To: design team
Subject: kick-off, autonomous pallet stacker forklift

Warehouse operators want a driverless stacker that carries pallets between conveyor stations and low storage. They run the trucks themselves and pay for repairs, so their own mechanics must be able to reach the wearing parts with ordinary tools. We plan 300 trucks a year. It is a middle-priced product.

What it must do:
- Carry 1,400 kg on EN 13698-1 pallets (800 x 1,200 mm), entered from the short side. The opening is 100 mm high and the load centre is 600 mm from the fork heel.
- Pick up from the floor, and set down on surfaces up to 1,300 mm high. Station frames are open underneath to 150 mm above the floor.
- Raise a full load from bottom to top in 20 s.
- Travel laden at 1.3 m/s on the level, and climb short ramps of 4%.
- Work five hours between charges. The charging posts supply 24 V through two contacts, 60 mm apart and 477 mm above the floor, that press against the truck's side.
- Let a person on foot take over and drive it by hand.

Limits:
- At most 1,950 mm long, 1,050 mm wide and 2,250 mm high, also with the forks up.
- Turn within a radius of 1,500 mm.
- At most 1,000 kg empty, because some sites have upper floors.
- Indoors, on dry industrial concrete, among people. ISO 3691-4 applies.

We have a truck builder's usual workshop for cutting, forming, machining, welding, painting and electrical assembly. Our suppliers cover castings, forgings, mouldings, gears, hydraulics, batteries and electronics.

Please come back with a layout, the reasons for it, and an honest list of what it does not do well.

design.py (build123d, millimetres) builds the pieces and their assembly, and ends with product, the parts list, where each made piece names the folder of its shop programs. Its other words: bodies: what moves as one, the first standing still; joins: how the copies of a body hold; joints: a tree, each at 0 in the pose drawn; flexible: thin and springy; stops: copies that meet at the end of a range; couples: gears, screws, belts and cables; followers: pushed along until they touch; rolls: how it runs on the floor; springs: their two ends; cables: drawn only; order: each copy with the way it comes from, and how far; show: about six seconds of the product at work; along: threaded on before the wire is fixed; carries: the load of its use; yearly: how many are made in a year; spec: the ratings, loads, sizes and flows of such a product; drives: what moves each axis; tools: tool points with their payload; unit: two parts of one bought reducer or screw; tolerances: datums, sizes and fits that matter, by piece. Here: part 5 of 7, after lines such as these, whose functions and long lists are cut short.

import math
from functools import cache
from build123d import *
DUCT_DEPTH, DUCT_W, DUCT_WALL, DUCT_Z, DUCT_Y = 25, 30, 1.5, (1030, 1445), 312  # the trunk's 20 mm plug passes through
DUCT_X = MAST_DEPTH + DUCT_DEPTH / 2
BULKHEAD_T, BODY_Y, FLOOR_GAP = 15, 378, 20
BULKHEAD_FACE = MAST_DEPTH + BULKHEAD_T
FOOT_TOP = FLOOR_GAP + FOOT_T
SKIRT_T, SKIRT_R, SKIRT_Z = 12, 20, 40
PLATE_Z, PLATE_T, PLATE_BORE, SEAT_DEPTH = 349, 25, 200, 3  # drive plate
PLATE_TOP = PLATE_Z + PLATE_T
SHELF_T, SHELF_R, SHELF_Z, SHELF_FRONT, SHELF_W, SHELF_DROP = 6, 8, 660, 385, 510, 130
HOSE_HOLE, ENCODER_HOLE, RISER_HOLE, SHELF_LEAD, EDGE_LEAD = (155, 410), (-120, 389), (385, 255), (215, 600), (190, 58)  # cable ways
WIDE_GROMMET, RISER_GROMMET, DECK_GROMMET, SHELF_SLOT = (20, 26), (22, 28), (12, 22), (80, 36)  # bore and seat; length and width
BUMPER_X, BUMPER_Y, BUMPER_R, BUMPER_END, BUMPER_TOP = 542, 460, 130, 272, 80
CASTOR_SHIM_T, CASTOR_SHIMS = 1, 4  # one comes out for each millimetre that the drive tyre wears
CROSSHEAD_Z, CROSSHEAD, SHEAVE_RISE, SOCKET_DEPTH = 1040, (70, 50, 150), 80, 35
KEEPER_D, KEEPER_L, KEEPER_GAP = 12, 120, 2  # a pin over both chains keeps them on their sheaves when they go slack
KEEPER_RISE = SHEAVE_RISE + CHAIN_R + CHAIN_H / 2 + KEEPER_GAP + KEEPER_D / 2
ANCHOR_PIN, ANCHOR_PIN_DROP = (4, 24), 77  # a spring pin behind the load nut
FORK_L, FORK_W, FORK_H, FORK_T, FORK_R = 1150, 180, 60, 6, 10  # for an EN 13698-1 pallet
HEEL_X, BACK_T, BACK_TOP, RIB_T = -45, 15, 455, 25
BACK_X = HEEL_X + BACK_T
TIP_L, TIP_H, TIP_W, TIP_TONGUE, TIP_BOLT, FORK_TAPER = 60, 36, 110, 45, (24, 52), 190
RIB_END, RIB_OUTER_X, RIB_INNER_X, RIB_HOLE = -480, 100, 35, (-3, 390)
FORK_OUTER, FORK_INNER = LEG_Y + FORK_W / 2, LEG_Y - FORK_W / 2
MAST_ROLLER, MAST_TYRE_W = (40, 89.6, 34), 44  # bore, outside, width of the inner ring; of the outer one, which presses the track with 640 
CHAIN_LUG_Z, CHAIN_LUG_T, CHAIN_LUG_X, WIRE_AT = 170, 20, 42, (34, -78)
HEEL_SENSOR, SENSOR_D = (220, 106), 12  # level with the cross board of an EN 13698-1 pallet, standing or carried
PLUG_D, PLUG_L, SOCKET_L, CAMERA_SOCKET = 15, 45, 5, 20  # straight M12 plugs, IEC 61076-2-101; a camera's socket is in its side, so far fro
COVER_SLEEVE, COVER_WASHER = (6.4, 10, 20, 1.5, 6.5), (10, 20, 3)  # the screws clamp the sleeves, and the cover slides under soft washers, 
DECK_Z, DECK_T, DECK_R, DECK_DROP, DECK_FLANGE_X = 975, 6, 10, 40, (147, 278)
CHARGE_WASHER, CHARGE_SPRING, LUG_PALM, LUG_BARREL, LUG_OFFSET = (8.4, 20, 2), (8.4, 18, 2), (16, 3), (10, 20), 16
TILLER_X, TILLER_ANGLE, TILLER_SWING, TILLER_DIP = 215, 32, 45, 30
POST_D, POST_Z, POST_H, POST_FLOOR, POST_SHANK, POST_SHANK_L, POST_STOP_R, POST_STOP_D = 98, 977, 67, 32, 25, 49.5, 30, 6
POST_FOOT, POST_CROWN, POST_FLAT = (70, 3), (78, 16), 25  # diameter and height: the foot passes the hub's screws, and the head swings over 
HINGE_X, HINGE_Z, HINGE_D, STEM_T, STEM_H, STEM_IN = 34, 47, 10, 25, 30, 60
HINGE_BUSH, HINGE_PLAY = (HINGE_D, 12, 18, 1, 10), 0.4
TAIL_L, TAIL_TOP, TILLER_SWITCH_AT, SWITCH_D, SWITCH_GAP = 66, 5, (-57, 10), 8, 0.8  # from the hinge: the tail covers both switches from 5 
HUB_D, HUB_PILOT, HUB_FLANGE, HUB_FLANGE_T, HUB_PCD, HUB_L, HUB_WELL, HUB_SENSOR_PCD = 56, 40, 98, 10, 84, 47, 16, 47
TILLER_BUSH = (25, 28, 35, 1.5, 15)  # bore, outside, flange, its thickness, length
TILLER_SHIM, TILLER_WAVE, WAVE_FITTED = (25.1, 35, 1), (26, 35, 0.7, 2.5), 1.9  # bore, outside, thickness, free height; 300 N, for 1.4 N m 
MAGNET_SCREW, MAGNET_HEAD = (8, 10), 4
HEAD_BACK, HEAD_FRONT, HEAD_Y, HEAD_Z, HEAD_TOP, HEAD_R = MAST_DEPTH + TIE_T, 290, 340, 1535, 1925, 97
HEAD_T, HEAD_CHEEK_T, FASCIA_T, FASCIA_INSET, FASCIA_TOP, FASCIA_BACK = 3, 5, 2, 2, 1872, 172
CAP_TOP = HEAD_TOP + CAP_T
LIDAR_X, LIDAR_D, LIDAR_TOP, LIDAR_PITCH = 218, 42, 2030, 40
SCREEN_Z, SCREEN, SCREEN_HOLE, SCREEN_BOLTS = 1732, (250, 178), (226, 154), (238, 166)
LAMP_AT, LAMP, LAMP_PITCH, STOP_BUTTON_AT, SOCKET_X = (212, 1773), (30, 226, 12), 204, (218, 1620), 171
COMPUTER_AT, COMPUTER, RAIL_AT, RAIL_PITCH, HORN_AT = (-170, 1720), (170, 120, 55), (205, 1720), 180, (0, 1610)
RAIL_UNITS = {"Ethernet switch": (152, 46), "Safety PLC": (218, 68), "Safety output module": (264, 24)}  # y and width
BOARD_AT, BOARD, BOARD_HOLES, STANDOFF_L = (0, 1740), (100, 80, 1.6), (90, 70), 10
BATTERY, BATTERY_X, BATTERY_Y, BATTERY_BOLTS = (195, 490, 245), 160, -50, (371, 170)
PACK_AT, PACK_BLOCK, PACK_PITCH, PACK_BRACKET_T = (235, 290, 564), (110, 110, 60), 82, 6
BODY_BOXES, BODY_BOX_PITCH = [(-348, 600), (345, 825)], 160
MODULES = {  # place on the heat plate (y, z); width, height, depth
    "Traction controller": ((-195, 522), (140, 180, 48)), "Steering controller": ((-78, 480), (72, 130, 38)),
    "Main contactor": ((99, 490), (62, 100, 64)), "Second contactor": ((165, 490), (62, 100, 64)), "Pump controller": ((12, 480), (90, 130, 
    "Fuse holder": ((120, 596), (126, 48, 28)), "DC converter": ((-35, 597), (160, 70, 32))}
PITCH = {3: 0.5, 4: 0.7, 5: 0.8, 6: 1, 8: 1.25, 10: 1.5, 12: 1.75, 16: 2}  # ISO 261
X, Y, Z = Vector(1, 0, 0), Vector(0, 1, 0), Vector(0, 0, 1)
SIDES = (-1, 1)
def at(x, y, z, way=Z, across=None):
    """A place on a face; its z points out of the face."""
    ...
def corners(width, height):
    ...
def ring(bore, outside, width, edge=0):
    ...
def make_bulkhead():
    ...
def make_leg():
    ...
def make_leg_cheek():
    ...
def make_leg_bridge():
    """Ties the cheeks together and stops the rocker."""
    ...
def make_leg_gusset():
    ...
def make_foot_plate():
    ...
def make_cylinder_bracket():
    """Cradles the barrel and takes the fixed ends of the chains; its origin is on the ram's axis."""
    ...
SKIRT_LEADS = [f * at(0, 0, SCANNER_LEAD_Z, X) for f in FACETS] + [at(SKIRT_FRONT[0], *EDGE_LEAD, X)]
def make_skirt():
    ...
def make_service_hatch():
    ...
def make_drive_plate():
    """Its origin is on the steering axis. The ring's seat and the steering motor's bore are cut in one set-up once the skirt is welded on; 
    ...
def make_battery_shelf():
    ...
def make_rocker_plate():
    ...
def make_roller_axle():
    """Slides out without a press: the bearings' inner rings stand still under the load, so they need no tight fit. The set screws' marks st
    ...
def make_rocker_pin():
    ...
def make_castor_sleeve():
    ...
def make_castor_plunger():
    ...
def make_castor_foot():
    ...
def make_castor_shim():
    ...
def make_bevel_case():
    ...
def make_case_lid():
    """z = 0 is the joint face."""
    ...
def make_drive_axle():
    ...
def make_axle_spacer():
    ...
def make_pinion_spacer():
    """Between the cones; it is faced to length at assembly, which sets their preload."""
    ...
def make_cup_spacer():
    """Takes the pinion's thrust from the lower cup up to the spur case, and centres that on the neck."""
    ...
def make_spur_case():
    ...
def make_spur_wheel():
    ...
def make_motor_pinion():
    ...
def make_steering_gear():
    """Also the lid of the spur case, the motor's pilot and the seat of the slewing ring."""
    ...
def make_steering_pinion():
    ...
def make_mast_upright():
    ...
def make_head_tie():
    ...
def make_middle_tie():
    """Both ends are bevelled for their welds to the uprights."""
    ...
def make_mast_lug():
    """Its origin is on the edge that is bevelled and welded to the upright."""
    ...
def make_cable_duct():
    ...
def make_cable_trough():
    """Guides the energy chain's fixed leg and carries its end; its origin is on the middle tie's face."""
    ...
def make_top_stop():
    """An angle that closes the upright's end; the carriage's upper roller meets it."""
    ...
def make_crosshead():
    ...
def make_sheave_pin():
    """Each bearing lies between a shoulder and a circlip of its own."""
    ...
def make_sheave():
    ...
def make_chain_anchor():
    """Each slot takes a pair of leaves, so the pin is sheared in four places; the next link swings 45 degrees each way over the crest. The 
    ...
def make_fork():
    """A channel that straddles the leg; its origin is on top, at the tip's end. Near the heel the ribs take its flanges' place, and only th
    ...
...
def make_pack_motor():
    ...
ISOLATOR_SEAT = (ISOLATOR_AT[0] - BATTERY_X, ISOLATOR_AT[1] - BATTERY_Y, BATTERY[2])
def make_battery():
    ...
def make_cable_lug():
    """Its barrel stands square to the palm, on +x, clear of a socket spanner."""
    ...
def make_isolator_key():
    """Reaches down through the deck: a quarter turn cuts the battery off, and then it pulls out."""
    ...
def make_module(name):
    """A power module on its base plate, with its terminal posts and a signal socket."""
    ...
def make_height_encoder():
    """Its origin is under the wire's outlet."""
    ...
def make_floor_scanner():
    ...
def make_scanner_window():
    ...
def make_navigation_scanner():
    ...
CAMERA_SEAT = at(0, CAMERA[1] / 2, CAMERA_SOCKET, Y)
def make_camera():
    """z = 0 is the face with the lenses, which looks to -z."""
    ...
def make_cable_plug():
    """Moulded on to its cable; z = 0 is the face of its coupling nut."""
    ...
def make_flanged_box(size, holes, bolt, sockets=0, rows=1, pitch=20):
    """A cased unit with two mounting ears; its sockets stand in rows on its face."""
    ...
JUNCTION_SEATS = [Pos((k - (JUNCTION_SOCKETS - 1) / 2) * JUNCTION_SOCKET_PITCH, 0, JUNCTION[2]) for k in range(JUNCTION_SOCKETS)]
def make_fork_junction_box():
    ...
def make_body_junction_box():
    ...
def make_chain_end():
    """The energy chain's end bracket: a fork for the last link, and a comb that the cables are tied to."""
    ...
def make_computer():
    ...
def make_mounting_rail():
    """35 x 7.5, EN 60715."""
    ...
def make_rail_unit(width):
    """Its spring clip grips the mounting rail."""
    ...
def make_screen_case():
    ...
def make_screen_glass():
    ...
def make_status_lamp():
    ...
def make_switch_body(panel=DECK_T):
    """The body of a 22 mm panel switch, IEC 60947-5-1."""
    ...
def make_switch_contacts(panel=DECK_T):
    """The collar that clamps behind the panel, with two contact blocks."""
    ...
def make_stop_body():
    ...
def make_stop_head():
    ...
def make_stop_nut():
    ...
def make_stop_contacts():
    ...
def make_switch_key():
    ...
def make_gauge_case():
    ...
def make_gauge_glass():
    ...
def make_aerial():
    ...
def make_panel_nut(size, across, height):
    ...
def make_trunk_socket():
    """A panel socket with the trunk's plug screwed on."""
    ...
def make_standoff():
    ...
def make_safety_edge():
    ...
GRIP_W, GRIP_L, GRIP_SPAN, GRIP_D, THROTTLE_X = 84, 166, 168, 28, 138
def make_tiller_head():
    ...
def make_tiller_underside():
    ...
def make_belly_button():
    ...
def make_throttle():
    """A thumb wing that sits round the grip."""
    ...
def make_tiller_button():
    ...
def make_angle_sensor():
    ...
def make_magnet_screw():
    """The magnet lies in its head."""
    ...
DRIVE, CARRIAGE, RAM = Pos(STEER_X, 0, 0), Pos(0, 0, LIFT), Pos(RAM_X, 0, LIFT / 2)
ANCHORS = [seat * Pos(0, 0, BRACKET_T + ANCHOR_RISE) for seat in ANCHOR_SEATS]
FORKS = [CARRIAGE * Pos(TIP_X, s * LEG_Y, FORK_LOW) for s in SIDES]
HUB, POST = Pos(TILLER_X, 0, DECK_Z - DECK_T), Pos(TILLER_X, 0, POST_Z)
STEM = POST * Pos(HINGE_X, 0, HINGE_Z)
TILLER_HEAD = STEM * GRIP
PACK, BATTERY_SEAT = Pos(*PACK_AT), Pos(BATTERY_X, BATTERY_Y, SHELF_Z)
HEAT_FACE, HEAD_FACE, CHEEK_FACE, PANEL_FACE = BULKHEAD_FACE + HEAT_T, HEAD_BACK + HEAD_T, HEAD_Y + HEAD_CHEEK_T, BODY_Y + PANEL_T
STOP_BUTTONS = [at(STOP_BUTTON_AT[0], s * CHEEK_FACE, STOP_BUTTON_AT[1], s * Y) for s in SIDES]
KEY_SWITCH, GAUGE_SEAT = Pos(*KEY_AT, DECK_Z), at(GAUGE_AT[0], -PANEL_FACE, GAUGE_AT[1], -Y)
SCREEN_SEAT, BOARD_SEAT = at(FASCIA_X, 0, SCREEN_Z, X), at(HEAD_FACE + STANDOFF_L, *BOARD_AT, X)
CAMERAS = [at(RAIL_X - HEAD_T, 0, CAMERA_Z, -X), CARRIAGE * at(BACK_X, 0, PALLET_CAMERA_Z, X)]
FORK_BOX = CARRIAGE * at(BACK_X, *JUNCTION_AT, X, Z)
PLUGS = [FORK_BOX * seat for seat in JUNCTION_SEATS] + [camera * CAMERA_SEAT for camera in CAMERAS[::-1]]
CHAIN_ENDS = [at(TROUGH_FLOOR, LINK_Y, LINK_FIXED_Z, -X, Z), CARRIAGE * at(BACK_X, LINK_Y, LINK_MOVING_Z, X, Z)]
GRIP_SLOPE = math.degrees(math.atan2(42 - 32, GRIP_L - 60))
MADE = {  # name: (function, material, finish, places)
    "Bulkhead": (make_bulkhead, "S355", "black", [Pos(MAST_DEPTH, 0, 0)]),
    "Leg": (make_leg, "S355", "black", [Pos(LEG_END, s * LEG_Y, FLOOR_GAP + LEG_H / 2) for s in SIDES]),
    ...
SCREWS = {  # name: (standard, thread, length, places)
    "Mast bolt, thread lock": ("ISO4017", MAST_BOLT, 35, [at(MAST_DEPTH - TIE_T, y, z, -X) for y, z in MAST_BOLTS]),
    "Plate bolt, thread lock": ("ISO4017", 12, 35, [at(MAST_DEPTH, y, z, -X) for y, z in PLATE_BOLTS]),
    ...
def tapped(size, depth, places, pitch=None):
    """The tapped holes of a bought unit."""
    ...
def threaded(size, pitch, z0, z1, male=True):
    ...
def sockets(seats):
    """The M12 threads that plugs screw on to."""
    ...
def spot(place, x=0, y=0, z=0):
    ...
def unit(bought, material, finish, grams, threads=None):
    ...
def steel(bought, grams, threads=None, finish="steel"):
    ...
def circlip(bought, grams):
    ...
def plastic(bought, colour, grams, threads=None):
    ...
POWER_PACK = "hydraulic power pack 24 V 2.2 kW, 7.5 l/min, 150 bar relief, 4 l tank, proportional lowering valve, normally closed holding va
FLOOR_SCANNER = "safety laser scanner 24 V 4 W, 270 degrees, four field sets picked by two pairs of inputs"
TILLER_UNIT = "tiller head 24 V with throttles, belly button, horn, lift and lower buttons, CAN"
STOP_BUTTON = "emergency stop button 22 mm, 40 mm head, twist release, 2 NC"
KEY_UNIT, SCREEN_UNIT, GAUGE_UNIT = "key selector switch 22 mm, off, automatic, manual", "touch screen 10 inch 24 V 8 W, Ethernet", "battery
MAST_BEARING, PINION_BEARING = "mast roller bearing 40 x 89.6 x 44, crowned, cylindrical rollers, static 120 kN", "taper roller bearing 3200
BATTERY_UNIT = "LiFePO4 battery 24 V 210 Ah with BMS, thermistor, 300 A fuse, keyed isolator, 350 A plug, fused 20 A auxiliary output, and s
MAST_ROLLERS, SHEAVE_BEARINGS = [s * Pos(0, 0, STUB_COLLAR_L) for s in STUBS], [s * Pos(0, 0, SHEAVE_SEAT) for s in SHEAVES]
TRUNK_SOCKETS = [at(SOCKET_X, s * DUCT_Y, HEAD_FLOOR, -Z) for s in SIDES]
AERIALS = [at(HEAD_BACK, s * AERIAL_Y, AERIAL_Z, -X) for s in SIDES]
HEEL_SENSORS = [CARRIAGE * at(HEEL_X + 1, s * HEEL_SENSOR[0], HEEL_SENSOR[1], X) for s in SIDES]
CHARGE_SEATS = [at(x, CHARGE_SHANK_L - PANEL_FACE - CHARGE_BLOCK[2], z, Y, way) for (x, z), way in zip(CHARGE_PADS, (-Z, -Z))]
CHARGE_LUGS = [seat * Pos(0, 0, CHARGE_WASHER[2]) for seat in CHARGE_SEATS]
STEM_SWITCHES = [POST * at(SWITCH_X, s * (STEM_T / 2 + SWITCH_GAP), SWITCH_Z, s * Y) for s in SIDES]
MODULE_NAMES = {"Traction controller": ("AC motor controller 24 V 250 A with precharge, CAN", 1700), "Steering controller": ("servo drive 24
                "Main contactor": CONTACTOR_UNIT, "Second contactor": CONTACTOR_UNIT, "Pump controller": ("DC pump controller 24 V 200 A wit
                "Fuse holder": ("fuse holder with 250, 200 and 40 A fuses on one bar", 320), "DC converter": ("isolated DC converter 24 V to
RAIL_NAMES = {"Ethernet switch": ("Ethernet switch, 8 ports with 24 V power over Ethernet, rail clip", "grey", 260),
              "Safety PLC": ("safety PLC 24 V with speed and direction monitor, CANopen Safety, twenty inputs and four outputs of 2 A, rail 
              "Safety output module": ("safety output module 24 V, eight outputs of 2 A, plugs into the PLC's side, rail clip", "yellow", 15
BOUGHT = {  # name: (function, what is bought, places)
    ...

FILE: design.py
    "Anchor spring pin": (lambda: make_spring_pin(*ANCHOR_PIN), unit("slotted spring pin 4 x 24, ISO 8752", "spring steel", "blackened spring steel", 1.4), [a * at(0, -ANCHOR_PIN[1] / 2, -ANCHOR_PIN_DROP, Y) for a in ANCHORS]),
    "Chain keeper": (lambda: make_dowel(KEEPER_D, KEEPER_L), steel("parallel pin 12 m6 x 120, steel, ISO 2338", 106), [RAM * at(0, -KEEPER_L / 2, CROSSHEAD_Z + KEEPER_RISE, Y)]),
    "Mast roller inner ring": (lambda: make_inner_ring(*MAST_ROLLER), steel(MAST_BEARING, 320), MAST_ROLLERS),
    "Mast roller": (make_mast_roller, steel(MAST_BEARING, 1130), MAST_ROLLERS),
    "Mast roller circlip": (lambda: make_shaft_circlip(MAST_ROLLER[0]), circlip("shaft circlip DIN 471 40 x 1.75, groove 37.5 x 1.85", 6), [r * Pos(0, 0, MAST_ROLLER[2] + 0.05) for r in MAST_ROLLERS]),
    "Fork sensor": (lambda: make_barrel_sensor(SENSOR_D, 40), unit("photoelectric sensor M12 x 1, 24 V, with test input", "brass", "nickel", 22, threaded(SENSOR_D, 1, 0, 40)), [f * at(1 - TIP_L, 0, TIP_SENSOR_Z, X) for f in FORKS] + HEEL_SENSORS),
    "Fork sensor nut": (lambda: make_panel_nut(SENSOR_D, 17, 4), unit("panel nut M12 x 1", "brass", "nickel", 4, threaded(SENSOR_D, 1, 0, 4, False)),
                        [f * at(TIP_WALL - TIP_L, 0, TIP_SENSOR_Z, X) for f in FORKS] + [CARRIAGE * at(BACK_X, s * HEEL_SENSOR[0], HEEL_SENSOR[1], X) for s in SIDES]),
    "Depth camera": (make_camera, unit("3D camera 24 V 6 W, 0.2 to 5 m, Ethernet", "aluminium", "black paint", 220, sockets([CAMERA_SEAT])), CAMERAS),
    "Fork junction box": (make_fork_junction_box, plastic("sensor junction box, five M12 sockets in a row", "black", 150, sockets(JUNCTION_SEATS)), [FORK_BOX]),
    "Cable plug": (make_cable_plug, plastic("straight moulded cable plug M12 x 1, 15 x 45", "black", 12, threaded(12, 1, 0, SOCKET_L + 1, False)), PLUGS),
    "Body junction box": (make_body_junction_box, plastic("harness junction box, sixteen keyed sockets", "black", 320), [at(BULKHEAD_FACE, y, z, X, Z) for y, z in BODY_BOXES]),
    "Chain end": (make_chain_end, plastic("end bracket with strain relief comb for energy chain 27 x 19", "black", 9), CHAIN_ENDS),
    "Height encoder": (make_height_encoder, unit("draw-wire encoder 2 m, absolute, two channels, CANopen Safety", "aluminium", "aluminium", 550), [Pos(*WIRE_AT, FOOT_TOP)]),
    "Pack manifold": (make_pack_manifold, unit(POWER_PACK, "aluminium", "aluminium", 4000, tapped(10, 20, PACK_THREADS) + tapped(6, 14, [Pos(x, y, PACK_BLOCK[2]) for x, y in PUMP_BOLTS])), [PACK]),
    "Pack tank": (make_pack_tank, unit(POWER_PACK, "HDPE with oil", "white plastic", 3300), [PACK]),
    "Tank clip": (make_tank_clip, steel("worm-drive hose clip 90 to 110, 12 wide", 40, finish="zinc steel"), [PACK * Pos(0, 0, -15)]),
    "Pack motor": (make_pack_motor, unit(POWER_PACK, "steel and copper", "black paint", 8200), [PACK * Pos(0, 0, PACK_BLOCK[2])]),
    "Battery": (make_battery, unit(BATTERY_UNIT, "cells in a steel case", "dark grey paint", 65000), [BATTERY_SEAT]),
    "Isolator key": (make_isolator_key, plastic(BATTERY_UNIT, "black", 18), [BATTERY_SEAT * Pos(*ISOLATOR_SEAT)]),
    **{name: (lambda name=name: make_module(name), plastic(MODULE_NAMES[name][0], "black", MODULE_NAMES[name][1]), [at(HEAT_FACE, *place, X)]) for name, (place, _) in MODULES.items()},
    "Safety edge": (make_safety_edge, unit("rubber contact safety edge 22 x 32, 8.2 kOhm", "rubber EPDM", "dark grey rubber", 700), [Pos(0, 0, BUMPER_TOP)]),
    "Floor scanner": (make_floor_scanner, unit(FLOOR_SCANNER, "aluminium", "black paint", 260, tapped(5, 12, [at(x, y, 0, -Z) for x, y in SCANNER_BOLTS])), SCANNERS),
    "Floor scanner window": (make_scanner_window, unit(FLOOR_SCANNER, "PC", "black plastic", 90), SCANNERS),
    "Skirt grommet": (lambda: make_grommet(14, 20, SKIRT_T), unit("rubber grommet 14 x 20 x 12", "rubber EPDM", "black rubber", 4), SKIRT_LEADS),
    "Deck grommet": (lambda: make_grommet(*DECK_GROMMET, DECK_T), unit("split rubber grommet 12 x 22 x 6", "rubber EPDM", "black rubber", 3), [Pos(x, y, DECK_Z) for x, y in DECK_LEADS]),
    "Bulkhead grommet": (lambda: make_grommet(14, 22, BULKHEAD_T), unit("rubber grommet 14 x 22 x 15", "rubber EPDM", "black rubber", 6), [at(BULKHEAD_FACE, *ENCODER_HOLE, X)]),
    "Wide grommet": (lambda: make_grommet(*WIDE_GROMMET, BULKHEAD_T), unit("rubber grommet 20 x 26 x 15", "rubber EPDM", "black rubber", 6), [at(BULKHEAD_FACE, *HOSE_HOLE, X)]),
    "Riser grommet": (lambda: make_grommet(*RISER_GROMMET, PLATE_T), unit("rubber grommet 22 x 28 x 25", "rubber EPDM", "black rubber", 9),
                      [Pos(RISER_HOLE[0], s * RISER_HOLE[1], PLATE_TOP) for s in SIDES] + [CARRIAGE * at(RIB_HOLE[0], s * (FORK_INNER + FORK_T + RIB_T), RIB_HOLE[1], s * Y) for s in SIDES]),
    "Shelf grommet": (lambda: make_slot_grommet(*SHELF_SLOT, SHELF_T), unit("oval rubber grommet 80 x 36 x 6", "rubber EPDM", "black rubber", 8), [at(SHELF_LEAD[0], BATTERY_Y - SHELF_W / 2, SHELF_LEAD[1], -Y)]),
    "Duct grommet": (make_duct_grommet, unit("split rubber end grommet for 30 x 25 x 1.5 tube, bore 12", "rubber EPDM", "black rubber", 6), [at(DUCT_X, s * DUCT_Y, z, way * Z) for s in SIDES for z, way in zip(DUCT_Z, SIDES)]),
    "Cover sleeve": (lambda: make_flanged_bush(*COVER_SLEEVE), steel("flanged spacer sleeve 6.4 x 10 x 5, flange 20 x 1.5", 5, finish="zinc steel"), COVER_SLEEVES),
    "Cover washer": (lambda: ring(*COVER_WASHER), unit("self-adhesive sponge washer 10 x 20 x 3, EPDM foam", "foam", "black rubber", 0.2), [sleeve * Pos(0, 0, -COVER_WASHER[2]) for sleeve in COVER_SLEEVES]),
    "Battery gauge": (make_gauge_case, unit(GAUGE_UNIT, "ABS", "black plastic", 110), [GAUGE_SEAT]),
    "Battery gauge glass": (make_gauge_glass, unit(GAUGE_UNIT, "glass", "#a9d49a plastic", 15), [GAUGE_SEAT]),
    "Contact washer": (lambda: ring(*CHARGE_WASHER), unit("tinned copper washer 8.4 x 20 x 2", "copper", "silver", 4.6), CHARGE_SEATS),
    "Contact lug": (make_cable_lug, unit("tubular cable lug 25 mm2, M8, 90 degrees, tinned", "copper", "silver", 14), CHARGE_LUGS),
    "Contact spring washer": (lambda: ring(*CHARGE_SPRING), circlip("conical spring washer DIN 6796 8.4 x 18 x 2, 2.6 high, drawn tightened", 3.1), [lug * Pos(0, 0, LUG_PALM[1]) for lug in CHARGE_LUGS]),
    "Contact nut": (lambda: make_nut("ISO4032 M8"), {"bought": "ISO4032 M8"}, [lug * Pos(0, 0, LUG_PALM[1] + CHARGE_SPRING[2]) * Rot(0, 0, 30) for lug in CHARGE_LUGS]),
    "Contact block nut": (lambda: make_nut("ISO10511 M5"), {"bought": "ISO10511 M5"}, [at(x, -BODY_Y, z, Y) for x, z in CHARGE_BOLTS]),
    "Key switch": (make_switch_body, plastic(KEY_UNIT, "black", 30, threaded(22, 1.5, -DECK_T - 10, -1)), [KEY_SWITCH]),
    "Key switch contacts": (make_switch_contacts, plastic(KEY_UNIT, "grey", 35, threaded(22, 1.5, -DECK_T - 10, -DECK_T, False)), [KEY_SWITCH]),
    "Key switch key": (make_switch_key, plastic(KEY_UNIT, "black", 8), [KEY_SWITCH]),
    "Tiller bush": (lambda: make_flanged_bush(*TILLER_BUSH), unit("flanged polymer bush 25 x 28 x 15", "acetal (POM)", "black plastic", 3), [Pos(TILLER_X, 0, POST_Z - TILLER_BUSH[3]), HUB * at(0, 0, HUB_WELL - HUB_L, -Z)]),
    "Tiller circlip": (lambda: make_shaft_circlip(POST_SHANK), circlip("shaft circlip DIN 471 25 x 1.2, groove 23.9 x 1.3", 1.8), [POST * Pos(0, 0, POST_CLIP - 1.3)]),

    "Tiller shim": (lambda: ring(*TILLER_SHIM), steel("shim ring 25 x 35 x 1, steel, DIN 988", 4), [POST * Pos(0, 0, BUSH_FACE - TILLER_SHIM[2] - k * (TILLER_SHIM[2] + WAVE_FITTED)) for k in (0, 1)]),
    "Tiller wave washer": (lambda: make_wave_washer(*TILLER_WAVE), {**circlip("wave spring washer 26 x 35 x 0.7, 2.5 high, 300 N at 1.9", 2.4), "flexible": True}, [POST * Pos(0, 0, BUSH_FACE - TILLER_SHIM[2] - WAVE_FITTED / 2)]),
    "Tiller magnet": (make_magnet_screw, unit("magnet screw M8 x 10 for a Hall angle sensor, with thread lock", "stainless steel", "steel", 8, threaded(MAGNET_SCREW[0], PITCH[8], -MAGNET_SCREW[1], 0)), [POST * at(0, 0, -POST_SHANK_L, -Z)]),
    "Tiller switch": (lambda: make_barrel_sensor(SWITCH_D, 22), unit("inductive switch M8 x 1, 24 V, 2 mm, flush", "stainless steel", "steel", 9, threaded(SWITCH_D, 1, 0, 22)), STEM_SWITCHES),
    "Tiller switch nut": (lambda: make_panel_nut(SWITCH_D, 13, 3), unit("panel nut M8 x 1", "stainless steel", "steel", 2, threaded(SWITCH_D, 1, 0, 3, False)), [POST * at(SWITCH_X, s * POST_FLAT, SWITCH_Z, s * Y) for s in SIDES]),
    "Tiller stop pin": (lambda: make_dowel(POST_STOP_D, 20), steel("hardened dowel pin 6 m6 x 20, steel, ISO 8734", 4), [POST * Pos(-POST_STOP_R, 0, -6)]),
    "Tiller hinge pin": (lambda: make_dowel(HINGE_D, 2 * POST_FLAT), steel("hardened dowel pin 10 m6 x 50, steel, ISO 8734", 31), [STEM * at(0, -POST_FLAT, 0, Y)]),
    "Tiller hinge bush": (lambda: make_flanged_bush(*HINGE_BUSH), unit("flanged polymer bush 10 x 12 x 10", "acetal (POM)", "black plastic", 0.7), [STEM * at(0, s * STEM_T / 2, 0, s * Y) for s in SIDES]),
    "Tiller angle sensor": (make_angle_sensor, plastic("Hall angle sensor 3.3 V for a magnet on the shaft's end, gap 0.5 to 3", "black", 30), [HUB * at(0, 0, -HUB_L, -Z)]),
    "Tiller head": (make_tiller_head, plastic(TILLER_UNIT, "black", 800), [TILLER_HEAD]),
    "Tiller head underside": (make_tiller_underside, plastic(TILLER_UNIT, "grey", 300), [TILLER_HEAD]),
    "Tiller belly button": (make_belly_button, plastic(TILLER_UNIT, "#d9553b", 70), [TILLER_HEAD]),
    "Tiller throttle": (make_throttle, plastic(TILLER_UNIT, "#d9553b", 35), [TILLER_HEAD * Pos(THROTTLE_X, s * (GRIP_W / 2 + 21), 8) for s in SIDES]),
    "Tiller button": (make_tiller_button, plastic(TILLER_UNIT, "#d9553b", 5), [TILLER_HEAD * Pos(60, 0, 32) * Rot(0, -GRIP_SLOPE, 0) * Pos(x, 0, 0) for x in (24, 54, 84)]),
    "Head nut": (make_clinch_nut, {"bought": "CLINCH M5"}, [Pos(HEAD_BACK, 0, 0) * nut for nut in BACK_NUTS] + [Pos(RAIL_X, 0, HEAD_TOP) * nut for nut in RAIL_NUTS]),
    "Computer": (make_computer, unit("fanless industrial computer 24 V 30 W with inertial sensor, radio and CAN", "aluminium", "dark grey paint", 1300), [at(HEAD_FACE, *COMPUTER_AT, X)]),
    "Horn": (lambda: make_flanged_box((90, 60, 34), [(s * 38, 0) for s in SIDES], 5, 1), plastic("horn 24 V 0.15 A", "black", 120), [at(HEAD_FACE, HORN_AT[0], HORN_BOLTS[0][1], X)]),
    "Mounting rail": (make_mounting_rail, steel("mounting rail 35 x 7.5 x 200, EN 60715", 65, finish="zinc steel"), [at(HEAD_FACE, *RAIL_AT, X)]),
    **{name: (lambda name=name: make_rail_unit(RAIL_UNITS[name][1]), plastic(*RAIL_NAMES[name]), [at(HEAD_FACE, y, RAIL_AT[1], X)]) for name, (y, _) in RAIL_UNITS.items()},
    "Board standoff": (make_standoff, unit("hexagon standoff M3 x 10, male and female", "brass", "brass", 2, threaded(3, 0.5, -5, 0) + tapped(3, 7, [Pos(0, 0, STANDOFF_L)])), [at(HEAD_FACE, y, z, X) for y, z in BOARD_BOLTS]),
    "Touch screen": (make_screen_case, unit(SCREEN_UNIT, "PC-ABS", "black plastic", 850, tapped(4, 6.5, [at(x, y, 0, -Z) for x, y in corners(*SCREEN_BOLTS)])), [SCREEN_SEAT]),
    "Touch screen glass": (make_screen_glass, unit(SCREEN_UNIT, "glass", "#dfe6f2 plastic", 100), [SCREEN_SEAT]),
    "Status lamp": (make_status_lamp, unit("LED light bar 24 V 3 W", "PC", "#d5dcef plastic", 80), [at(LAMP_AT[0], s * CHEEK_FACE, LAMP_AT[1], s * Y) for s in SIDES]),
    "Emergency stop body": (make_stop_body, plastic(STOP_BUTTON, "yellow", 14, threaded(22, 1.5, -13, -0.5)), STOP_BUTTONS),
    "Emergency stop head": (make_stop_head, plastic(STOP_BUTTON, "red", 14), STOP_BUTTONS),
    "Emergency stop contacts": (make_stop_contacts, plastic(STOP_BUTTON, "grey", 28), STOP_BUTTONS),
    "Emergency stop nut": (make_stop_nut, plastic(STOP_BUTTON, "grey", 4, threaded(22, 1.5, -8, -2, False)), [b * Pos(0, 0, 2 - HEAD_CHEEK_T) for b in STOP_BUTTONS]),
    "Navigation scanner": (make_navigation_scanner, unit("navigation laser scanner 24 V 4 W, 360 degrees, Ethernet", "aluminium", "black paint", 280, tapped(5, 12, [at(x - LIDAR_X, y, 0, -Z) for x, y in LIDAR_BOLTS])), [Pos(LIDAR_X, 0, CAP_TOP)]),
    "Aerial": (make_aerial, plastic("puck aerial 2.4 and 5 GHz, M12 stud", "black", 45, threaded(12, 1, -14, 0)), AERIALS),
    "Aerial nut": (lambda: make_panel_nut(12, 17, 4), unit("panel nut M12 x 1", "brass", "nickel", 4, threaded(12, 1, 0, 4, False)), [a * at(0, 0, -HEAD_T, -Z) for a in AERIALS]),
    "Head socket": (make_trunk_socket, unit("keyed panel socket M20 x 1.5 with its trunk's plug", "brass", "black plastic", 45, threaded(20, 1.5, -10, 0)), TRUNK_SOCKETS),
    "Head socket nut": (lambda: make_panel_nut(20, 26, 6), plastic("lock nut M20 x 1.5", "black", 3, threaded(20, 1.5, 0, 6, False)), [s * at(0, 0, -HEAD_T, -Z, Y) for s in TRUNK_SOCKETS]),
}
PLACES = {name: entry[-1] for table in (MADE, SCREWS, BOUGHT) for name, entry in table.items()}


@cache
def piece(name):
    return make_screw(*SCREWS[name][:3]) if name in SCREWS else (MADE.get(name) or BOUGHT[name])[0]()


if __name__ == "__main__":
    assembly = Compound(children=[
        PLACES["Bulkhead"][0] * make_bulkhead(),  # Bulkhead-1
        *[place * make_leg() for place in PLACES["Leg"]],  # Leg
        *[place * make_leg_cheek() for place in PLACES["Leg cheek"]],  # Leg cheek
        *[place * make_leg_bridge() for place in PLACES["Leg bridge"]],  # Leg bridge
        *[place * make_leg_gusset() for place in PLACES["Leg gusset"]],  # Leg gusset
        PLACES["Foot plate"][0] * make_foot_plate(),  # Foot plate-1
        PLACES["Cylinder bracket"][0] * make_cylinder_bracket(),  # Cylinder bracket-1
        PLACES["Skirt"][0] * make_skirt(),  # Skirt-1
        PLACES["Service hatch"][0] * make_service_hatch(),  # Service hatch-1
        PLACES["Drive plate"][0] * make_drive_plate(),  # Drive plate-1
        PLACES["Battery shelf"][0] * make_battery_shelf(),  # Battery shelf-1
        *[place * make_rocker_plate() for place in PLACES["Rocker plate"]],  # Rocker plate
        *[place * make_roller_axle() for place in PLACES["Roller axle"]],  # Roller axle
        *[place * make_rocker_pin() for place in PLACES["Rocker pin"]],  # Rocker pin
        *[place * make_castor_sleeve() for place in PLACES["Castor sleeve"]],  # Castor sleeve
        *[place * make_castor_plunger() for place in PLACES["Castor plunger"]],  # Castor plunger
        *[place * make_castor_foot() for place in PLACES["Castor foot"]],  # Castor foot
        *[place * make_castor_shim() for place in PLACES["Castor shim"]],  # Castor shim
        PLACES["Bevel case"][0] * make_bevel_case(),  # Bevel case-1
        PLACES["Case lid"][0] * make_case_lid(),  # Case lid-1
        PLACES["Drive axle"][0] * make_drive_axle(),  # Drive axle-1
        PLACES["Axle spacer"][0] * make_axle_spacer(),  # Axle spacer-1
        PLACES["Pinion spacer"][0] * make_pinion_spacer(),  # Pinion spacer-1
        PLACES["Cup spacer"][0] * make_cup_spacer(),  # Cup spacer-1
        PLACES["Spur case"][0] * make_spur_case(),  # Spur case-1
        PLACES["Spur wheel"][0] * make_spur_wheel(),  # Spur wheel-1
        PLACES["Motor pinion"][0] * make_motor_pinion(),  # Motor pinion-1
        PLACES["Steering gear"][0] * make_steering_gear(),  # Steering gear-1
        PLACES["Steering pinion"][0] * make_steering_pinion(),  # Steering pinion-1
        *[place * make_mast_upright() for place in PLACES["Mast upright"]],  # Mast upright
        *[place * make_head_tie() for place in PLACES["Head tie"]],  # Head tie
        PLACES["Middle tie"][0] * make_middle_tie(),  # Middle tie-1
        *[place * make_mast_lug() for place in PLACES["Mast lug"]],  # Mast lug
        *[place * make_cable_duct() for place in PLACES["Cable duct"]],  # Cable duct
        PLACES["Cable trough"][0] * make_cable_trough(),  # Cable trough-1
        *[place * make_top_stop() for place in PLACES["Top stop"]],  # Top stop
        PLACES["Crosshead"][0] * make_crosshead(),  # Crosshead-1
        PLACES["Sheave pin"][0] * make_sheave_pin(),  # Sheave pin-1
        *[place * make_sheave() for place in PLACES["Sheave"]],  # Sheave
        *[place * make_chain_anchor() for place in PLACES["Chain anchor"]],  # Chain anchor
        *[place * make_fork() for place in PLACES["Fork"]],  # Fork
        *[place * make_fork_bar() for place in PLACES["Fork bar"]],  # Fork bar
        *[place * make_outer_rib() for place in PLACES["Outer rib"]],  # Outer rib
        *[place * make_inner_rib() for place in PLACES["Inner rib"]],  # Inner rib
        PLACES["Carriage plate"][0] * make_carriage_plate(),  # Carriage plate-1
        PLACES["Chain lug"][0] * make_chain_lug(),  # Chain lug-1
        *[place * make_roller_stub() for place in PLACES["Roller stub"]],  # Roller stub
        *[place * make_thrust_pad() for place in PLACES["Thrust pad"]],  # Thrust pad
        *[place * make_fork_tip() for place in PLACES["Fork tip"]],  # Fork tip
        PLACES["Bumper plate"][0] * make_bumper_plate(),  # Bumper plate-1
        PLACES["Bumper rim"][0] * make_bumper_rim(),  # Bumper rim-1
        *[place * make_bumper_tab() for place in PLACES["Bumper tab"]],  # Bumper tab
        *[place * make_scanner_guard() for place in PLACES["Scanner guard"]],  # Scanner guard
        PLACES["Body cover"][0] * make_body_cover(),  # Body cover-1
        PLACES["Top deck"][0] * make_top_deck(),  # Top deck-1
        PLACES["Side panel"][0] * make_side_panel(),  # Side panel-1
        PLACES["Charging panel"][0] * make_charging_panel(),  # Charging panel-1
        PLACES["Contact block"][0] * make_contact_block(),  # Contact block-1
        *[place * make_charging_contact() for place in PLACES["Charging contact"]],  # Charging contact
        PLACES["Heat plate"][0] * make_heat_plate(),  # Heat plate-1
        PLACES["Pack bracket"][0] * make_pack_bracket(),  # Pack bracket-1
        PLACES["Tiller hub"][0] * make_tiller_hub(),  # Tiller hub-1
        PLACES["Tiller post"][0] * make_tiller_post(),  # Tiller post-1
        PLACES["Tiller stem"][0] * make_tiller_stem(),  # Tiller stem-1
        PLACES["Tiller plunger"][0] * make_tiller_plunger(),  # Tiller plunger-1
        PLACES["Tiller spring"][0] * make_tiller_spring(),  # Tiller spring-1
        PLACES["Head back"][0] * make_head_back(),  # Head back-1
        *[place * make_head_cheek() for place in PLACES["Head cheek"]],  # Head cheek
        PLACES["Head rail"][0] * make_head_rail(),  # Head rail-1
        PLACES["Head cover"][0] * make_head_cover(),  # Head cover-1
        PLACES["Head cap"][0] * make_head_cap(),  # Head cap-1
        PLACES["Sensor hood"][0] * make_sensor_hood(),  # Sensor hood-1
        PLACES["IO board"][0] * make_io_board(),  # IO board-1
        *[place * piece("Mast bolt, thread lock") for place in PLACES["Mast bolt, thread lock"]],  # Mast bolt, thread lock
        *[place * piece("Plate bolt, thread lock") for place in PLACES["Plate bolt, thread lock"]],  # Plate bolt, thread lock
        *[place * piece("Hatch screw") for place in PLACES["Hatch screw"]],  # Hatch screw
        *[place * piece("Chain end screw") for place in PLACES["Chain end screw"]],  # Chain end screw
        *[place * piece("Stop bolt, thread lock") for place in PLACES["Stop bolt, thread lock"]],  # Stop bolt, thread lock
        *[place * piece("Rocker set screw, thread lock") for place in PLACES["Rocker set screw, thread lock"]],  # Rocker set screw, thread lock
        *[place * piece("Roller set screw, thread lock") for place in PLACES["Roller set screw, thread lock"]],  # Roller set screw, thread lock
        *[place * piece("Castor bolt, thread lock") for place in PLACES["Castor bolt, thread lock"]],  # Castor bolt, thread lock
        *[place * piece("Guide screw, thread lock") for place in PLACES["Guide screw, thread lock"]],  # Guide screw, thread lock
        *[place * piece("Sleeve screw") for place in PLACES["Sleeve screw"]],  # Sleeve screw
        *[place * piece("Wheel bolt") for place in PLACES["Wheel bolt"]],  # Wheel bolt
        PLACES["Axle bolt, thread lock"][0] * piece("Axle bolt, thread lock"),  # Axle bolt, thread lock-1
        *[place * piece("Lid screw") for place in PLACES["Lid screw"]],  # Lid screw
        *[place * piece("Neck screw, thread lock") for place in PLACES["Neck screw, thread lock"]],  # Neck screw, thread lock
        PLACES["Pinion screw, thread lock"][0] * piece("Pinion screw, thread lock"),  # Pinion screw, thread lock-1
        *[place * piece("Motor screw, thread lock") for place in PLACES["Motor screw, thread lock"]],  # Motor screw, thread lock
        *[place * piece("Gear screw") for place in PLACES["Gear screw"]],  # Gear screw
        *[place * piece("Inner ring screw") for place in PLACES["Inner ring screw"]],  # Inner ring screw
        *[place * piece("Outer ring screw") for place in PLACES["Outer ring screw"]],  # Outer ring screw
        *[place * piece("Brake screw") for place in PLACES["Brake screw"]],  # Brake screw
        *[place * piece("Encoder screw") for place in PLACES["Encoder screw"]],  # Encoder screw
        *[place * piece("Steering motor screw") for place in PLACES["Steering motor screw"]],  # Steering motor screw
        *[place * piece("Saddle screw, thread lock") for place in PLACES["Saddle screw, thread lock"]],  # Saddle screw, thread lock
        PLACES["Crosshead set screw, thread lock"][0] * piece("Crosshead set screw, thread lock"),  # Crosshead set screw, thread lock-1
        *[place * piece("Tip screw") for place in PLACES["Tip screw"]],  # Tip screw
        *[place * piece("Pallet camera screw") for place in PLACES["Pallet camera screw"]],  # Pallet camera screw
        *[place * piece("Junction screw") for place in PLACES["Junction screw"]],  # Junction screw
        *[place * piece("Height encoder screw") for place in PLACES["Height encoder screw"]],  # Height encoder screw
        *[place * piece("Module screw") for place in PLACES["Module screw"]],  # Module screw
        *[place * piece("Heat plate screw") for place in PLACES["Heat plate screw"]],  # Heat plate screw
        *[place * piece("Pack bolt, thread lock") for place in PLACES["Pack bolt, thread lock"]],  # Pack bolt, thread lock
        *[place * piece("Pump motor screw") for place in PLACES["Pump motor screw"]],  # Pump motor screw
        *[place * piece("Pack bracket screw, thread lock") for place in PLACES["Pack bracket screw, thread lock"]],  # Pack bracket screw, thread lock
        *[place * piece("Shelf bolt, thread lock") for place in PLACES["Shelf bolt, thread lock"]],  # Shelf bolt, thread lock
        *[place * piece("Battery bolt, thread lock") for place in PLACES["Battery bolt, thread lock"]],  # Battery bolt, thread lock
        *[place * piece("Bumper bolt") for place in PLACES["Bumper bolt"]],  # Bumper bolt
        *[place * piece("Scanner screw") for place in PLACES["Scanner screw"]],  # Scanner screw
        *[place * piece("Guard screw") for place in PLACES["Guard screw"]],  # Guard screw
        *[place * piece("Deck screw") for place in PLACES["Deck screw"]],  # Deck screw
        *[place * piece("Hub screw, thread lock") for place in PLACES["Hub screw, thread lock"]],  # Hub screw, thread lock
        *[place * piece("Angle sensor screw") for place in PLACES["Angle sensor screw"]],  # Angle sensor screw
        *[place * piece("Tiller head screw") for place in PLACES["Tiller head screw"]],  # Tiller head screw
        *[place * piece("Cover screw") for place in PLACES["Cover screw"]],  # Cover screw
        *[place * piece("Panel screw") for place in PLACES["Panel screw"]],  # Panel screw
        *[place * piece("Contact block screw") for place in PLACES["Contact block screw"]],  # Contact block screw
        *[place * piece("Head bolt, thread lock") for place in PLACES["Head bolt, thread lock"]],  # Head bolt, thread lock
        *[place * piece("Computer screw") for place in PLACES["Computer screw"]],  # Computer screw
        *[place * piece("Rail screw") for place in PLACES["Rail screw"]],  # Rail screw
        *[place * piece("Board screw") for place in PLACES["Board screw"]],  # Board screw
        *[place * piece("Head camera screw") for place in PLACES["Head camera screw"]],  # Head camera screw
        *[place * piece("Lamp screw") for place in PLACES["Lamp screw"]],  # Lamp screw
        *[place * piece("Screen screw") for place in PLACES["Screen screw"]],  # Screen screw
        *[place * piece("Head cover screw") for place in PLACES["Head cover screw"]],  # Head cover screw
        *[place * piece("Navigation scanner screw") for place in PLACES["Navigation scanner screw"]],  # Navigation scanner screw
        *[place * piece("Cap screw") for place in PLACES["Cap screw"]],  # Cap screw
        *[place * piece("Load roller") for place in PLACES["Load roller"]],  # Load roller
        *[place * piece("Roller bearing inner ring") for place in PLACES["Roller bearing inner ring"]],  # Roller bearing inner ring
        *[place * piece("Roller bearing outer ring") for place in PLACES["Roller bearing outer ring"]],  # Roller bearing outer ring
        *[place * piece("Roller shim") for place in PLACES["Roller shim"]],  # Roller shim
        *[place * piece("Roller spacer") for place in PLACES["Roller spacer"]],  # Roller spacer
        *[place * piece("Rocker bush") for place in PLACES["Rocker bush"]],  # Rocker bush
        *[place * piece("Castor plate") for place in PLACES["Castor plate"]],  # Castor plate
        *[place * piece("Castor fork") for place in PLACES["Castor fork"]],  # Castor fork
        *[place * piece("Castor wheel") for place in PLACES["Castor wheel"]],  # Castor wheel
        *[place * piece("Castor spring") for place in PLACES["Castor spring"]],  # Castor spring
        *[place * piece("Plunger bush") for place in PLACES["Plunger bush"]],  # Plunger bush
        *[place * piece("Plunger top bush") for place in PLACES["Plunger top bush"]],  # Plunger top bush
        *[place * piece("Plunger circlip") for place in PLACES["Plunger circlip"]],  # Plunger circlip
        PLACES["Drive wheel"][0] * piece("Drive wheel"),  # Drive wheel-1
        PLACES["Drive tyre"][0] * piece("Drive tyre"),  # Drive tyre-1
        PLACES["Axle seal"][0] * piece("Axle seal"),  # Axle seal-1
        *[place * piece("Axle bearing cup") for place in PLACES["Axle bearing cup"]],  # Axle bearing cup
        *[place * piece("Axle bearing cone") for place in PLACES["Axle bearing cone"]],  # Axle bearing cone
        *[place * piece("Pinion bearing cup") for place in PLACES["Pinion bearing cup"]],  # Pinion bearing cup
        *[place * piece("Pinion bearing cone") for place in PLACES["Pinion bearing cone"]],  # Pinion bearing cone
        *[place * piece("Axle shim") for place in PLACES["Axle shim"]],  # Axle shim
        PLACES["Pinion shim"][0] * piece("Pinion shim"),  # Pinion shim-1
        PLACES["Crown wheel"][0] * piece("Crown wheel"),  # Crown wheel-1
        PLACES["Bevel pinion"][0] * piece("Bevel pinion"),  # Bevel pinion-1
        PLACES["Crown key"][0] * piece("Crown key"),  # Crown key-1
        PLACES["Pinion key"][0] * piece("Pinion key"),  # Pinion key-1
        PLACES["Motor key"][0] * piece("Motor key"),  # Motor key-1
        *[place * piece("Hub key") for place in PLACES["Hub key"]],  # Hub key
        PLACES["Axle washer"][0] * piece("Axle washer"),  # Axle washer-1
        PLACES["Pinion washer"][0] * piece("Pinion washer"),  # Pinion washer-1
        PLACES["Lid seal"][0] * piece("Lid seal"),  # Lid seal-1
        PLACES["Motor seal"][0] * piece("Motor seal"),  # Motor seal-1
        PLACES["Oil plug"][0] * piece("Oil plug"),  # Oil plug-1
        PLACES["Breather"][0] * piece("Breather"),  # Breather-1
        PLACES["Drain plug"][0] * piece("Drain plug"),  # Drain plug-1
        *[place * piece("Gear dowel") for place in PLACES["Gear dowel"]],  # Gear dowel
        *[place * piece("Steering stop pin") for place in PLACES["Steering stop pin"]],  # Steering stop pin
        PLACES["Slewing inner ring"][0] * piece("Slewing inner ring"),  # Slewing inner ring-1
        PLACES["Slewing outer ring"][0] * piece("Slewing outer ring"),  # Slewing outer ring-1
        PLACES["Traction stator"][0] * piece("Traction stator"),  # Traction stator-1
        PLACES["Traction rotor"][0] * piece("Traction rotor"),  # Traction rotor-1
        PLACES["Motor circlip"][0] * piece("Motor circlip"),  # Motor circlip-1
        PLACES["Brake body"][0] * piece("Brake body"),  # Brake body-1
        PLACES["Brake disc"][0] * piece("Brake disc"),  # Brake disc-1
        PLACES["Traction encoder"][0] * piece("Traction encoder"),  # Traction encoder-1
        PLACES["Steering motor"][0] * piece("Steering motor"),  # Steering motor-1
        PLACES["Steering output"][0] * piece("Steering output"),  # Steering output-1
        PLACES["Steering circlip"][0] * piece("Steering circlip"),  # Steering circlip-1
        PLACES["Steering home switch"][0] * piece("Steering home switch"),  # Steering home switch-1
        PLACES["Home switch nut"][0] * piece("Home switch nut"),  # Home switch nut-1
        PLACES["Cylinder barrel"][0] * piece("Cylinder barrel"),  # Cylinder barrel-1
        PLACES["Cylinder rod"][0] * piece("Cylinder rod"),  # Cylinder rod-1
        PLACES["Cylinder saddle"][0] * piece("Cylinder saddle"),  # Cylinder saddle-1
        *[place * piece("Sheave bearing inner ring") for place in PLACES["Sheave bearing inner ring"]],  # Sheave bearing inner ring
        *[place * piece("Sheave bearing outer ring") for place in PLACES["Sheave bearing outer ring"]],  # Sheave bearing outer ring
        *[place * piece("Sheave bore circlip") for place in PLACES["Sheave bore circlip"]],  # Sheave bore circlip
        *[place * piece("Sheave pin circlip") for place in PLACES["Sheave pin circlip"]],  # Sheave pin circlip
        *[place * piece("Chain pin") for place in PLACES["Chain pin"]],  # Chain pin
        *[place * piece("Chain pin clip") for place in PLACES["Chain pin clip"]],  # Chain pin clip
        *[place * piece("Anchor nut") for place in PLACES["Anchor nut"]],  # Anchor nut
        *[place * piece("Anchor lock nut") for place in PLACES["Anchor lock nut"]],  # Anchor lock nut
        *[place * piece("Anchor spring pin") for place in PLACES["Anchor spring pin"]],  # Anchor spring pin
        PLACES["Chain keeper"][0] * piece("Chain keeper"),  # Chain keeper-1
        *[place * piece("Mast roller inner ring") for place in PLACES["Mast roller inner ring"]],  # Mast roller inner ring
        *[place * piece("Mast roller") for place in PLACES["Mast roller"]],  # Mast roller
        *[place * piece("Mast roller circlip") for place in PLACES["Mast roller circlip"]],  # Mast roller circlip
        *[place * piece("Fork sensor") for place in PLACES["Fork sensor"]],  # Fork sensor
        *[place * piece("Fork sensor nut") for place in PLACES["Fork sensor nut"]],  # Fork sensor nut
        *[place * piece("Depth camera") for place in PLACES["Depth camera"]],  # Depth camera
        PLACES["Fork junction box"][0] * piece("Fork junction box"),  # Fork junction box-1
        *[place * piece("Cable plug") for place in PLACES["Cable plug"]],  # Cable plug
        *[place * piece("Body junction box") for place in PLACES["Body junction box"]],  # Body junction box
        *[place * piece("Chain end") for place in PLACES["Chain end"]],  # Chain end
        PLACES["Height encoder"][0] * piece("Height encoder"),  # Height encoder-1
        PLACES["Pack manifold"][0] * piece("Pack manifold"),  # Pack manifold-1
        PLACES["Pack tank"][0] * piece("Pack tank"),  # Pack tank-1
        PLACES["Tank clip"][0] * piece("Tank clip"),  # Tank clip-1
        PLACES["Pack motor"][0] * piece("Pack motor"),  # Pack motor-1
        PLACES["Battery"][0] * piece("Battery"),  # Battery-1
        PLACES["Isolator key"][0] * piece("Isolator key"),  # Isolator key-1
        PLACES["Traction controller"][0] * piece("Traction controller"),  # Traction controller-1
        PLACES["Steering controller"][0] * piece("Steering controller"),  # Steering controller-1
        PLACES["Main contactor"][0] * piece("Main contactor"),  # Main contactor-1
        PLACES["Second contactor"][0] * piece("Second contactor"),  # Second contactor-1
        PLACES["Pump controller"][0] * piece("Pump controller"),  # Pump controller-1
        PLACES["Fuse holder"][0] * piece("Fuse holder"),  # Fuse holder-1
        PLACES["DC converter"][0] * piece("DC converter"),  # DC converter-1
        PLACES["Safety edge"][0] * piece("Safety edge"),  # Safety edge-1
        *[place * piece("Floor scanner") for place in PLACES["Floor scanner"]],  # Floor scanner
        *[place * piece("Floor scanner window") for place in PLACES["Floor scanner window"]],  # Floor scanner window
        *[place * piece("Skirt grommet") for place in PLACES["Skirt grommet"]],  # Skirt grommet
        *[place * piece("Deck grommet") for place in PLACES["Deck grommet"]],  # Deck grommet
        PLACES["Bulkhead grommet"][0] * piece("Bulkhead grommet"),  # Bulkhead grommet-1
        PLACES["Wide grommet"][0] * piece("Wide grommet"),  # Wide grommet-1
        *[place * piece("Riser grommet") for place in PLACES["Riser grommet"]],  # Riser grommet
        PLACES["Shelf grommet"][0] * piece("Shelf grommet"),  # Shelf grommet-1
        *[place * piece("Duct grommet") for place in PLACES["Duct grommet"]],  # Duct grommet
        *[place * piece("Cover sleeve") for place in PLACES["Cover sleeve"]],  # Cover sleeve
        *[place * piece("Cover washer") for place in PLACES["Cover washer"]],  # Cover washer
        PLACES["Battery gauge"][0] * piece("Battery gauge"),  # Battery gauge-1
        PLACES["Battery gauge glass"][0] * piece("Battery gauge glass"),  # Battery gauge glass-1
        *[place * piece("Contact washer") for place in PLACES["Contact washer"]],  # Contact washer
        *[place * piece("Contact lug") for place in PLACES["Contact lug"]],  # Contact lug
        *[place * piece("Contact spring washer") for place in PLACES["Contact spring washer"]],  # Contact spring washer
        *[place * piece("Contact nut") for place in PLACES["Contact nut"]],  # Contact nut
        *[place * piece("Contact block nut") for place in PLACES["Contact block nut"]],  # Contact block nut
        PLACES["Key switch"][0] * piece("Key switch"),  # Key switch-1
        PLACES["Key switch contacts"][0] * piece("Key switch contacts"),  # Key switch contacts-1
        PLACES["Key switch key"][0] * piece("Key switch key"),  # Key switch key-1
        *[place * piece("Tiller bush") for place in PLACES["Tiller bush"]],  # Tiller bush
        PLACES["Tiller circlip"][0] * piece("Tiller circlip"),  # Tiller circlip-1
        *[place * piece("Tiller shim") for place in PLACES["Tiller shim"]],  # Tiller shim
        PLACES["Tiller wave washer"][0] * piece("Tiller wave washer"),  # Tiller wave washer-1
        PLACES["Tiller magnet"][0] * piece("Tiller magnet"),  # Tiller magnet-1
        *[place * piece("Tiller switch") for place in PLACES["Tiller switch"]],  # Tiller switch
        *[place * piece("Tiller switch nut") for place in PLACES["Tiller switch nut"]],  # Tiller switch nut
        PLACES["Tiller stop pin"][0] * piece("Tiller stop pin"),  # Tiller stop pin-1
        PLACES["Tiller hinge pin"][0] * piece("Tiller hinge pin"),  # Tiller hinge pin-1
        *[place * piece("Tiller hinge bush") for place in PLACES["Tiller hinge bush"]],  # Tiller hinge bush
        PLACES["Tiller angle sensor"][0] * piece("Tiller angle sensor"),  # Tiller angle sensor-1
        PLACES["Tiller head"][0] * piece("Tiller head"),  # Tiller head-1
        PLACES["Tiller head underside"][0] * piece("Tiller head underside"),  # Tiller head underside-1
        PLACES["Tiller belly button"][0] * piece("Tiller belly button"),  # Tiller belly button-1
        *[place * piece("Tiller throttle") for place in PLACES["Tiller throttle"]],  # Tiller throttle
        *[place * piece("Tiller button") for place in PLACES["Tiller button"]],  # Tiller button
        *[place * piece("Head nut") for place in PLACES["Head nut"]],  # Head nut
        PLACES["Computer"][0] * piece("Computer"),  # Computer-1
        PLACES["Horn"][0] * piece("Horn"),  # Horn-1
        PLACES["Mounting rail"][0] * piece("Mounting rail"),  # Mounting rail-1
        PLACES["Safety PLC"][0] * piece("Safety PLC"),  # Safety PLC-1
        PLACES["Safety output module"][0] * piece("Safety output module"),  # Safety output module-1
        PLACES["Ethernet switch"][0] * piece("Ethernet switch"),  # Ethernet switch-1
        *[place * piece("Board standoff") for place in PLACES["Board standoff"]],  # Board standoff
        PLACES["Touch screen"][0] * piece("Touch screen"),  # Touch screen-1
        PLACES["Touch screen glass"][0] * piece("Touch screen glass"),  # Touch screen glass-1
        *[place * piece("Status lamp") for place in PLACES["Status lamp"]],  # Status lamp
        *[place * piece("Emergency stop body") for place in PLACES["Emergency stop body"]],  # Emergency stop body
        *[place * piece("Emergency stop head") for place in PLACES["Emergency stop head"]],  # Emergency stop head
        *[place * piece("Emergency stop contacts") for place in PLACES["Emergency stop contacts"]],  # Emergency stop contacts
        *[place * piece("Emergency stop nut") for place in PLACES["Emergency stop nut"]],  # Emergency stop nut
        PLACES["Navigation scanner"][0] * piece("Navigation scanner"),  # Navigation scanner-1
        *[place * piece("Aerial") for place in PLACES["Aerial"]],  # Aerial
        *[place * piece("Aerial nut") for place in PLACES["Aerial nut"]],  # Aerial nut
        *[place * piece("Head socket") for place in PLACES["Head socket"]],  # Head socket
        *[place * piece("Head socket nut") for place in PLACES["Head socket nut"]],  # Head socket nut
    ])


# ---------------------------------------------------------------- the product

def every(*names):
    return [f"{name}-{k + 1}" for name in names for k in range(len(PLACES[name]))]


def some(name, *numbers):
    return [f"{name}-{k}" for k in numbers]


def pair(k):
    return 2 * k - 1, 2 * k


def shims(k):
    """Those under one castor's foot, from the top down."""
    return some("Castor shim", *range(CASTOR_SHIMS * k, CASTOR_SHIMS * (k - 1), -1))


def joined(how, first, second):
    """Joins copy to copy; the shorter list is shared out evenly."""
    first, second = (every(n) if isinstance(n, str) else n for n in (first, second))
    count = max(len(first), len(second))
    return [[first[k * len(first) // count], second[k * len(second) // count], how] for k in range(count)]


def put(copies, way=None, travel=60, **more):
    copies = [copies] if isinstance(copies, str) else copies
    return {"put": copies, **({"from": [round(v, 4) for v in way], "travel": travel} if way else {}), **more}


def fit(name, *numbers, travel=None, back=False):
    """Steps that bring copies in along their own z axis, those that share a way together."""
    ways = {}
    for k in numbers or range(1, len(PLACES[name]) + 1):
        way = Plane(PLACES[name][k - 1]).z_dir * (-1 if back else 1)
        ways.setdefault(tuple(round(v, 4) + 0.0 for v in way), []).append(f"{name}-{k}")
    return [put(copies, way, travel or (SCREWS[name][2] + 10 if name in SCREWS else 40)) for way, copies in ways.items()]


def group(name, *steps):
    return {"group": name, "steps": flat(steps)}


def flat(steps):
    return [one for step in steps for one in (step if isinstance(step, list) else [step])]


def hinge(name, on, place, axis, span=None, **more):
    return {"name": name, "type": "hinge", "on": on, "moves": name, "at": spot(place), "axis": list(axis), **({"range": span} if span else {}), **more}


def slide(name, on, place, span, axis=Z):
    return {"name": name, "type": "slide", "on": on, "moves": name, "at": spot(place), "axis": list(axis), "range": span}


TWO, FOUR = (1, 2), (1, 2, 3, 4)
*FORK_PLUGS, HEAD_PLUG = every("Cable plug")
FORK_WELDMENT = ("Carriage plate", "Fork", "Fork bar", "Outer rib", "Inner rib", "Chain lug", "Roller stub")
BODIES = {
    "chassis": ["Bulkhead-1"],
    "steer": every("Bevel case", "Case lid", "Lid screw", "Lid seal", "Oil plug", "Drain plug", "Axle seal", "Axle bearing cup", "Axle shim", "Pinion bearing cup", "Pinion shim", "Cup spacer", "Spur case", "Neck screw, thread lock", "Gear dowel", "Gear screw", "Steering gear",
                   "Breather", "Motor seal", "Motor screw, thread lock", "Slewing inner ring", "Inner ring screw", "Traction stator", "Brake body", "Brake screw", "Traction encoder", "Encoder screw") + ["Steering stop pin-1"],
    "traction": every("Drive axle", "Drive wheel", "Drive tyre", "Wheel bolt", "Axle bearing cone", "Axle spacer", "Crown wheel", "Crown key", "Axle washer", "Axle bolt, thread lock"),
    "bevel shaft": every("Bevel pinion", "Pinion bearing cone", "Pinion spacer", "Pinion key", "Spur wheel", "Pinion washer", "Pinion screw, thread lock"),
    "traction rotor": every("Traction rotor", "Motor pinion", "Motor key", "Motor circlip", "Brake disc") + ["Hub key-1"],
    "steering shaft": every("Steering output", "Steering pinion", "Steering circlip") + ["Hub key-2"],
    "ram": every("Cylinder rod", "Crosshead", "Crosshead set screw, thread lock", "Chain keeper", "Sheave pin", "Sheave bearing inner ring", "Sheave pin circlip"),
    "lift": every(*FORK_WELDMENT, "Thrust pad", "Fork tip", "Tip screw", "Fork sensor", "Fork sensor nut", "Mast roller inner ring", "Mast roller circlip", "Pallet camera screw", "Fork junction box") + ["Depth camera-2", "Chain end-2", *some("Junction screw", 1, 2), *FORK_PLUGS]
    + [copy for name in ("Chain anchor", "Chain pin", "Chain pin clip", "Anchor nut", "Anchor lock nut", "Anchor spring pin", "Riser grommet", "Chain end screw") for copy in some(name, 3, 4)],
    "tiller swivel": every("Tiller post", "Tiller circlip", "Tiller stop pin", "Tiller hinge pin", "Tiller wave washer", "Tiller magnet", "Tiller switch", "Tiller switch nut") + ["Tiller shim-2"],
    "tiller plunger": every("Tiller plunger", "Tiller spring"),
    "tiller": every("Tiller stem", "Tiller hinge bush", "Tiller head", "Tiller head underside", "Tiller belly button", "Tiller throttle", "Tiller button", "Tiller head screw"),
    **{f"sheave {k}": [f"{name}-{k}" for name in ("Sheave", "Sheave bearing outer ring", "Sheave bore circlip")] for k in TWO},
    **{f"mast roller {k}": [f"Mast roller-{k}"] for k in FOUR},
    **{f"rocker {k}": [copy for name in ("Rocker plate", "Rocker bush", "Roller axle", "Roller spacer") for copy in some(name, *pair(k))]
       + [copy for name in ("Roller bearing inner ring", "Roller shim", "Roller set screw, thread lock") for j in pair(k) for copy in some(name, *pair(j))] for k in TWO},
    **{f"load roller {k}": [f"Load roller-{k}", *some("Roller bearing outer ring", *pair(k))] for k in FOUR},
    **{f"castor spring {k}": [f"Castor plunger-{k}", f"Plunger circlip-{k}", f"Castor foot-{k}", f"Castor plate-{k}", f"Castor spring-{k}", *shims(k), *some("Castor bolt, thread lock", *range(4 * k - 3, 4 * k + 1))] for k in TWO},
    **{f"castor swivel {k}": [f"Castor fork-{k}"] for k in TWO},
    **{f"castor wheel {k}": [f"Castor wheel-{k}"] for k in TWO},
}
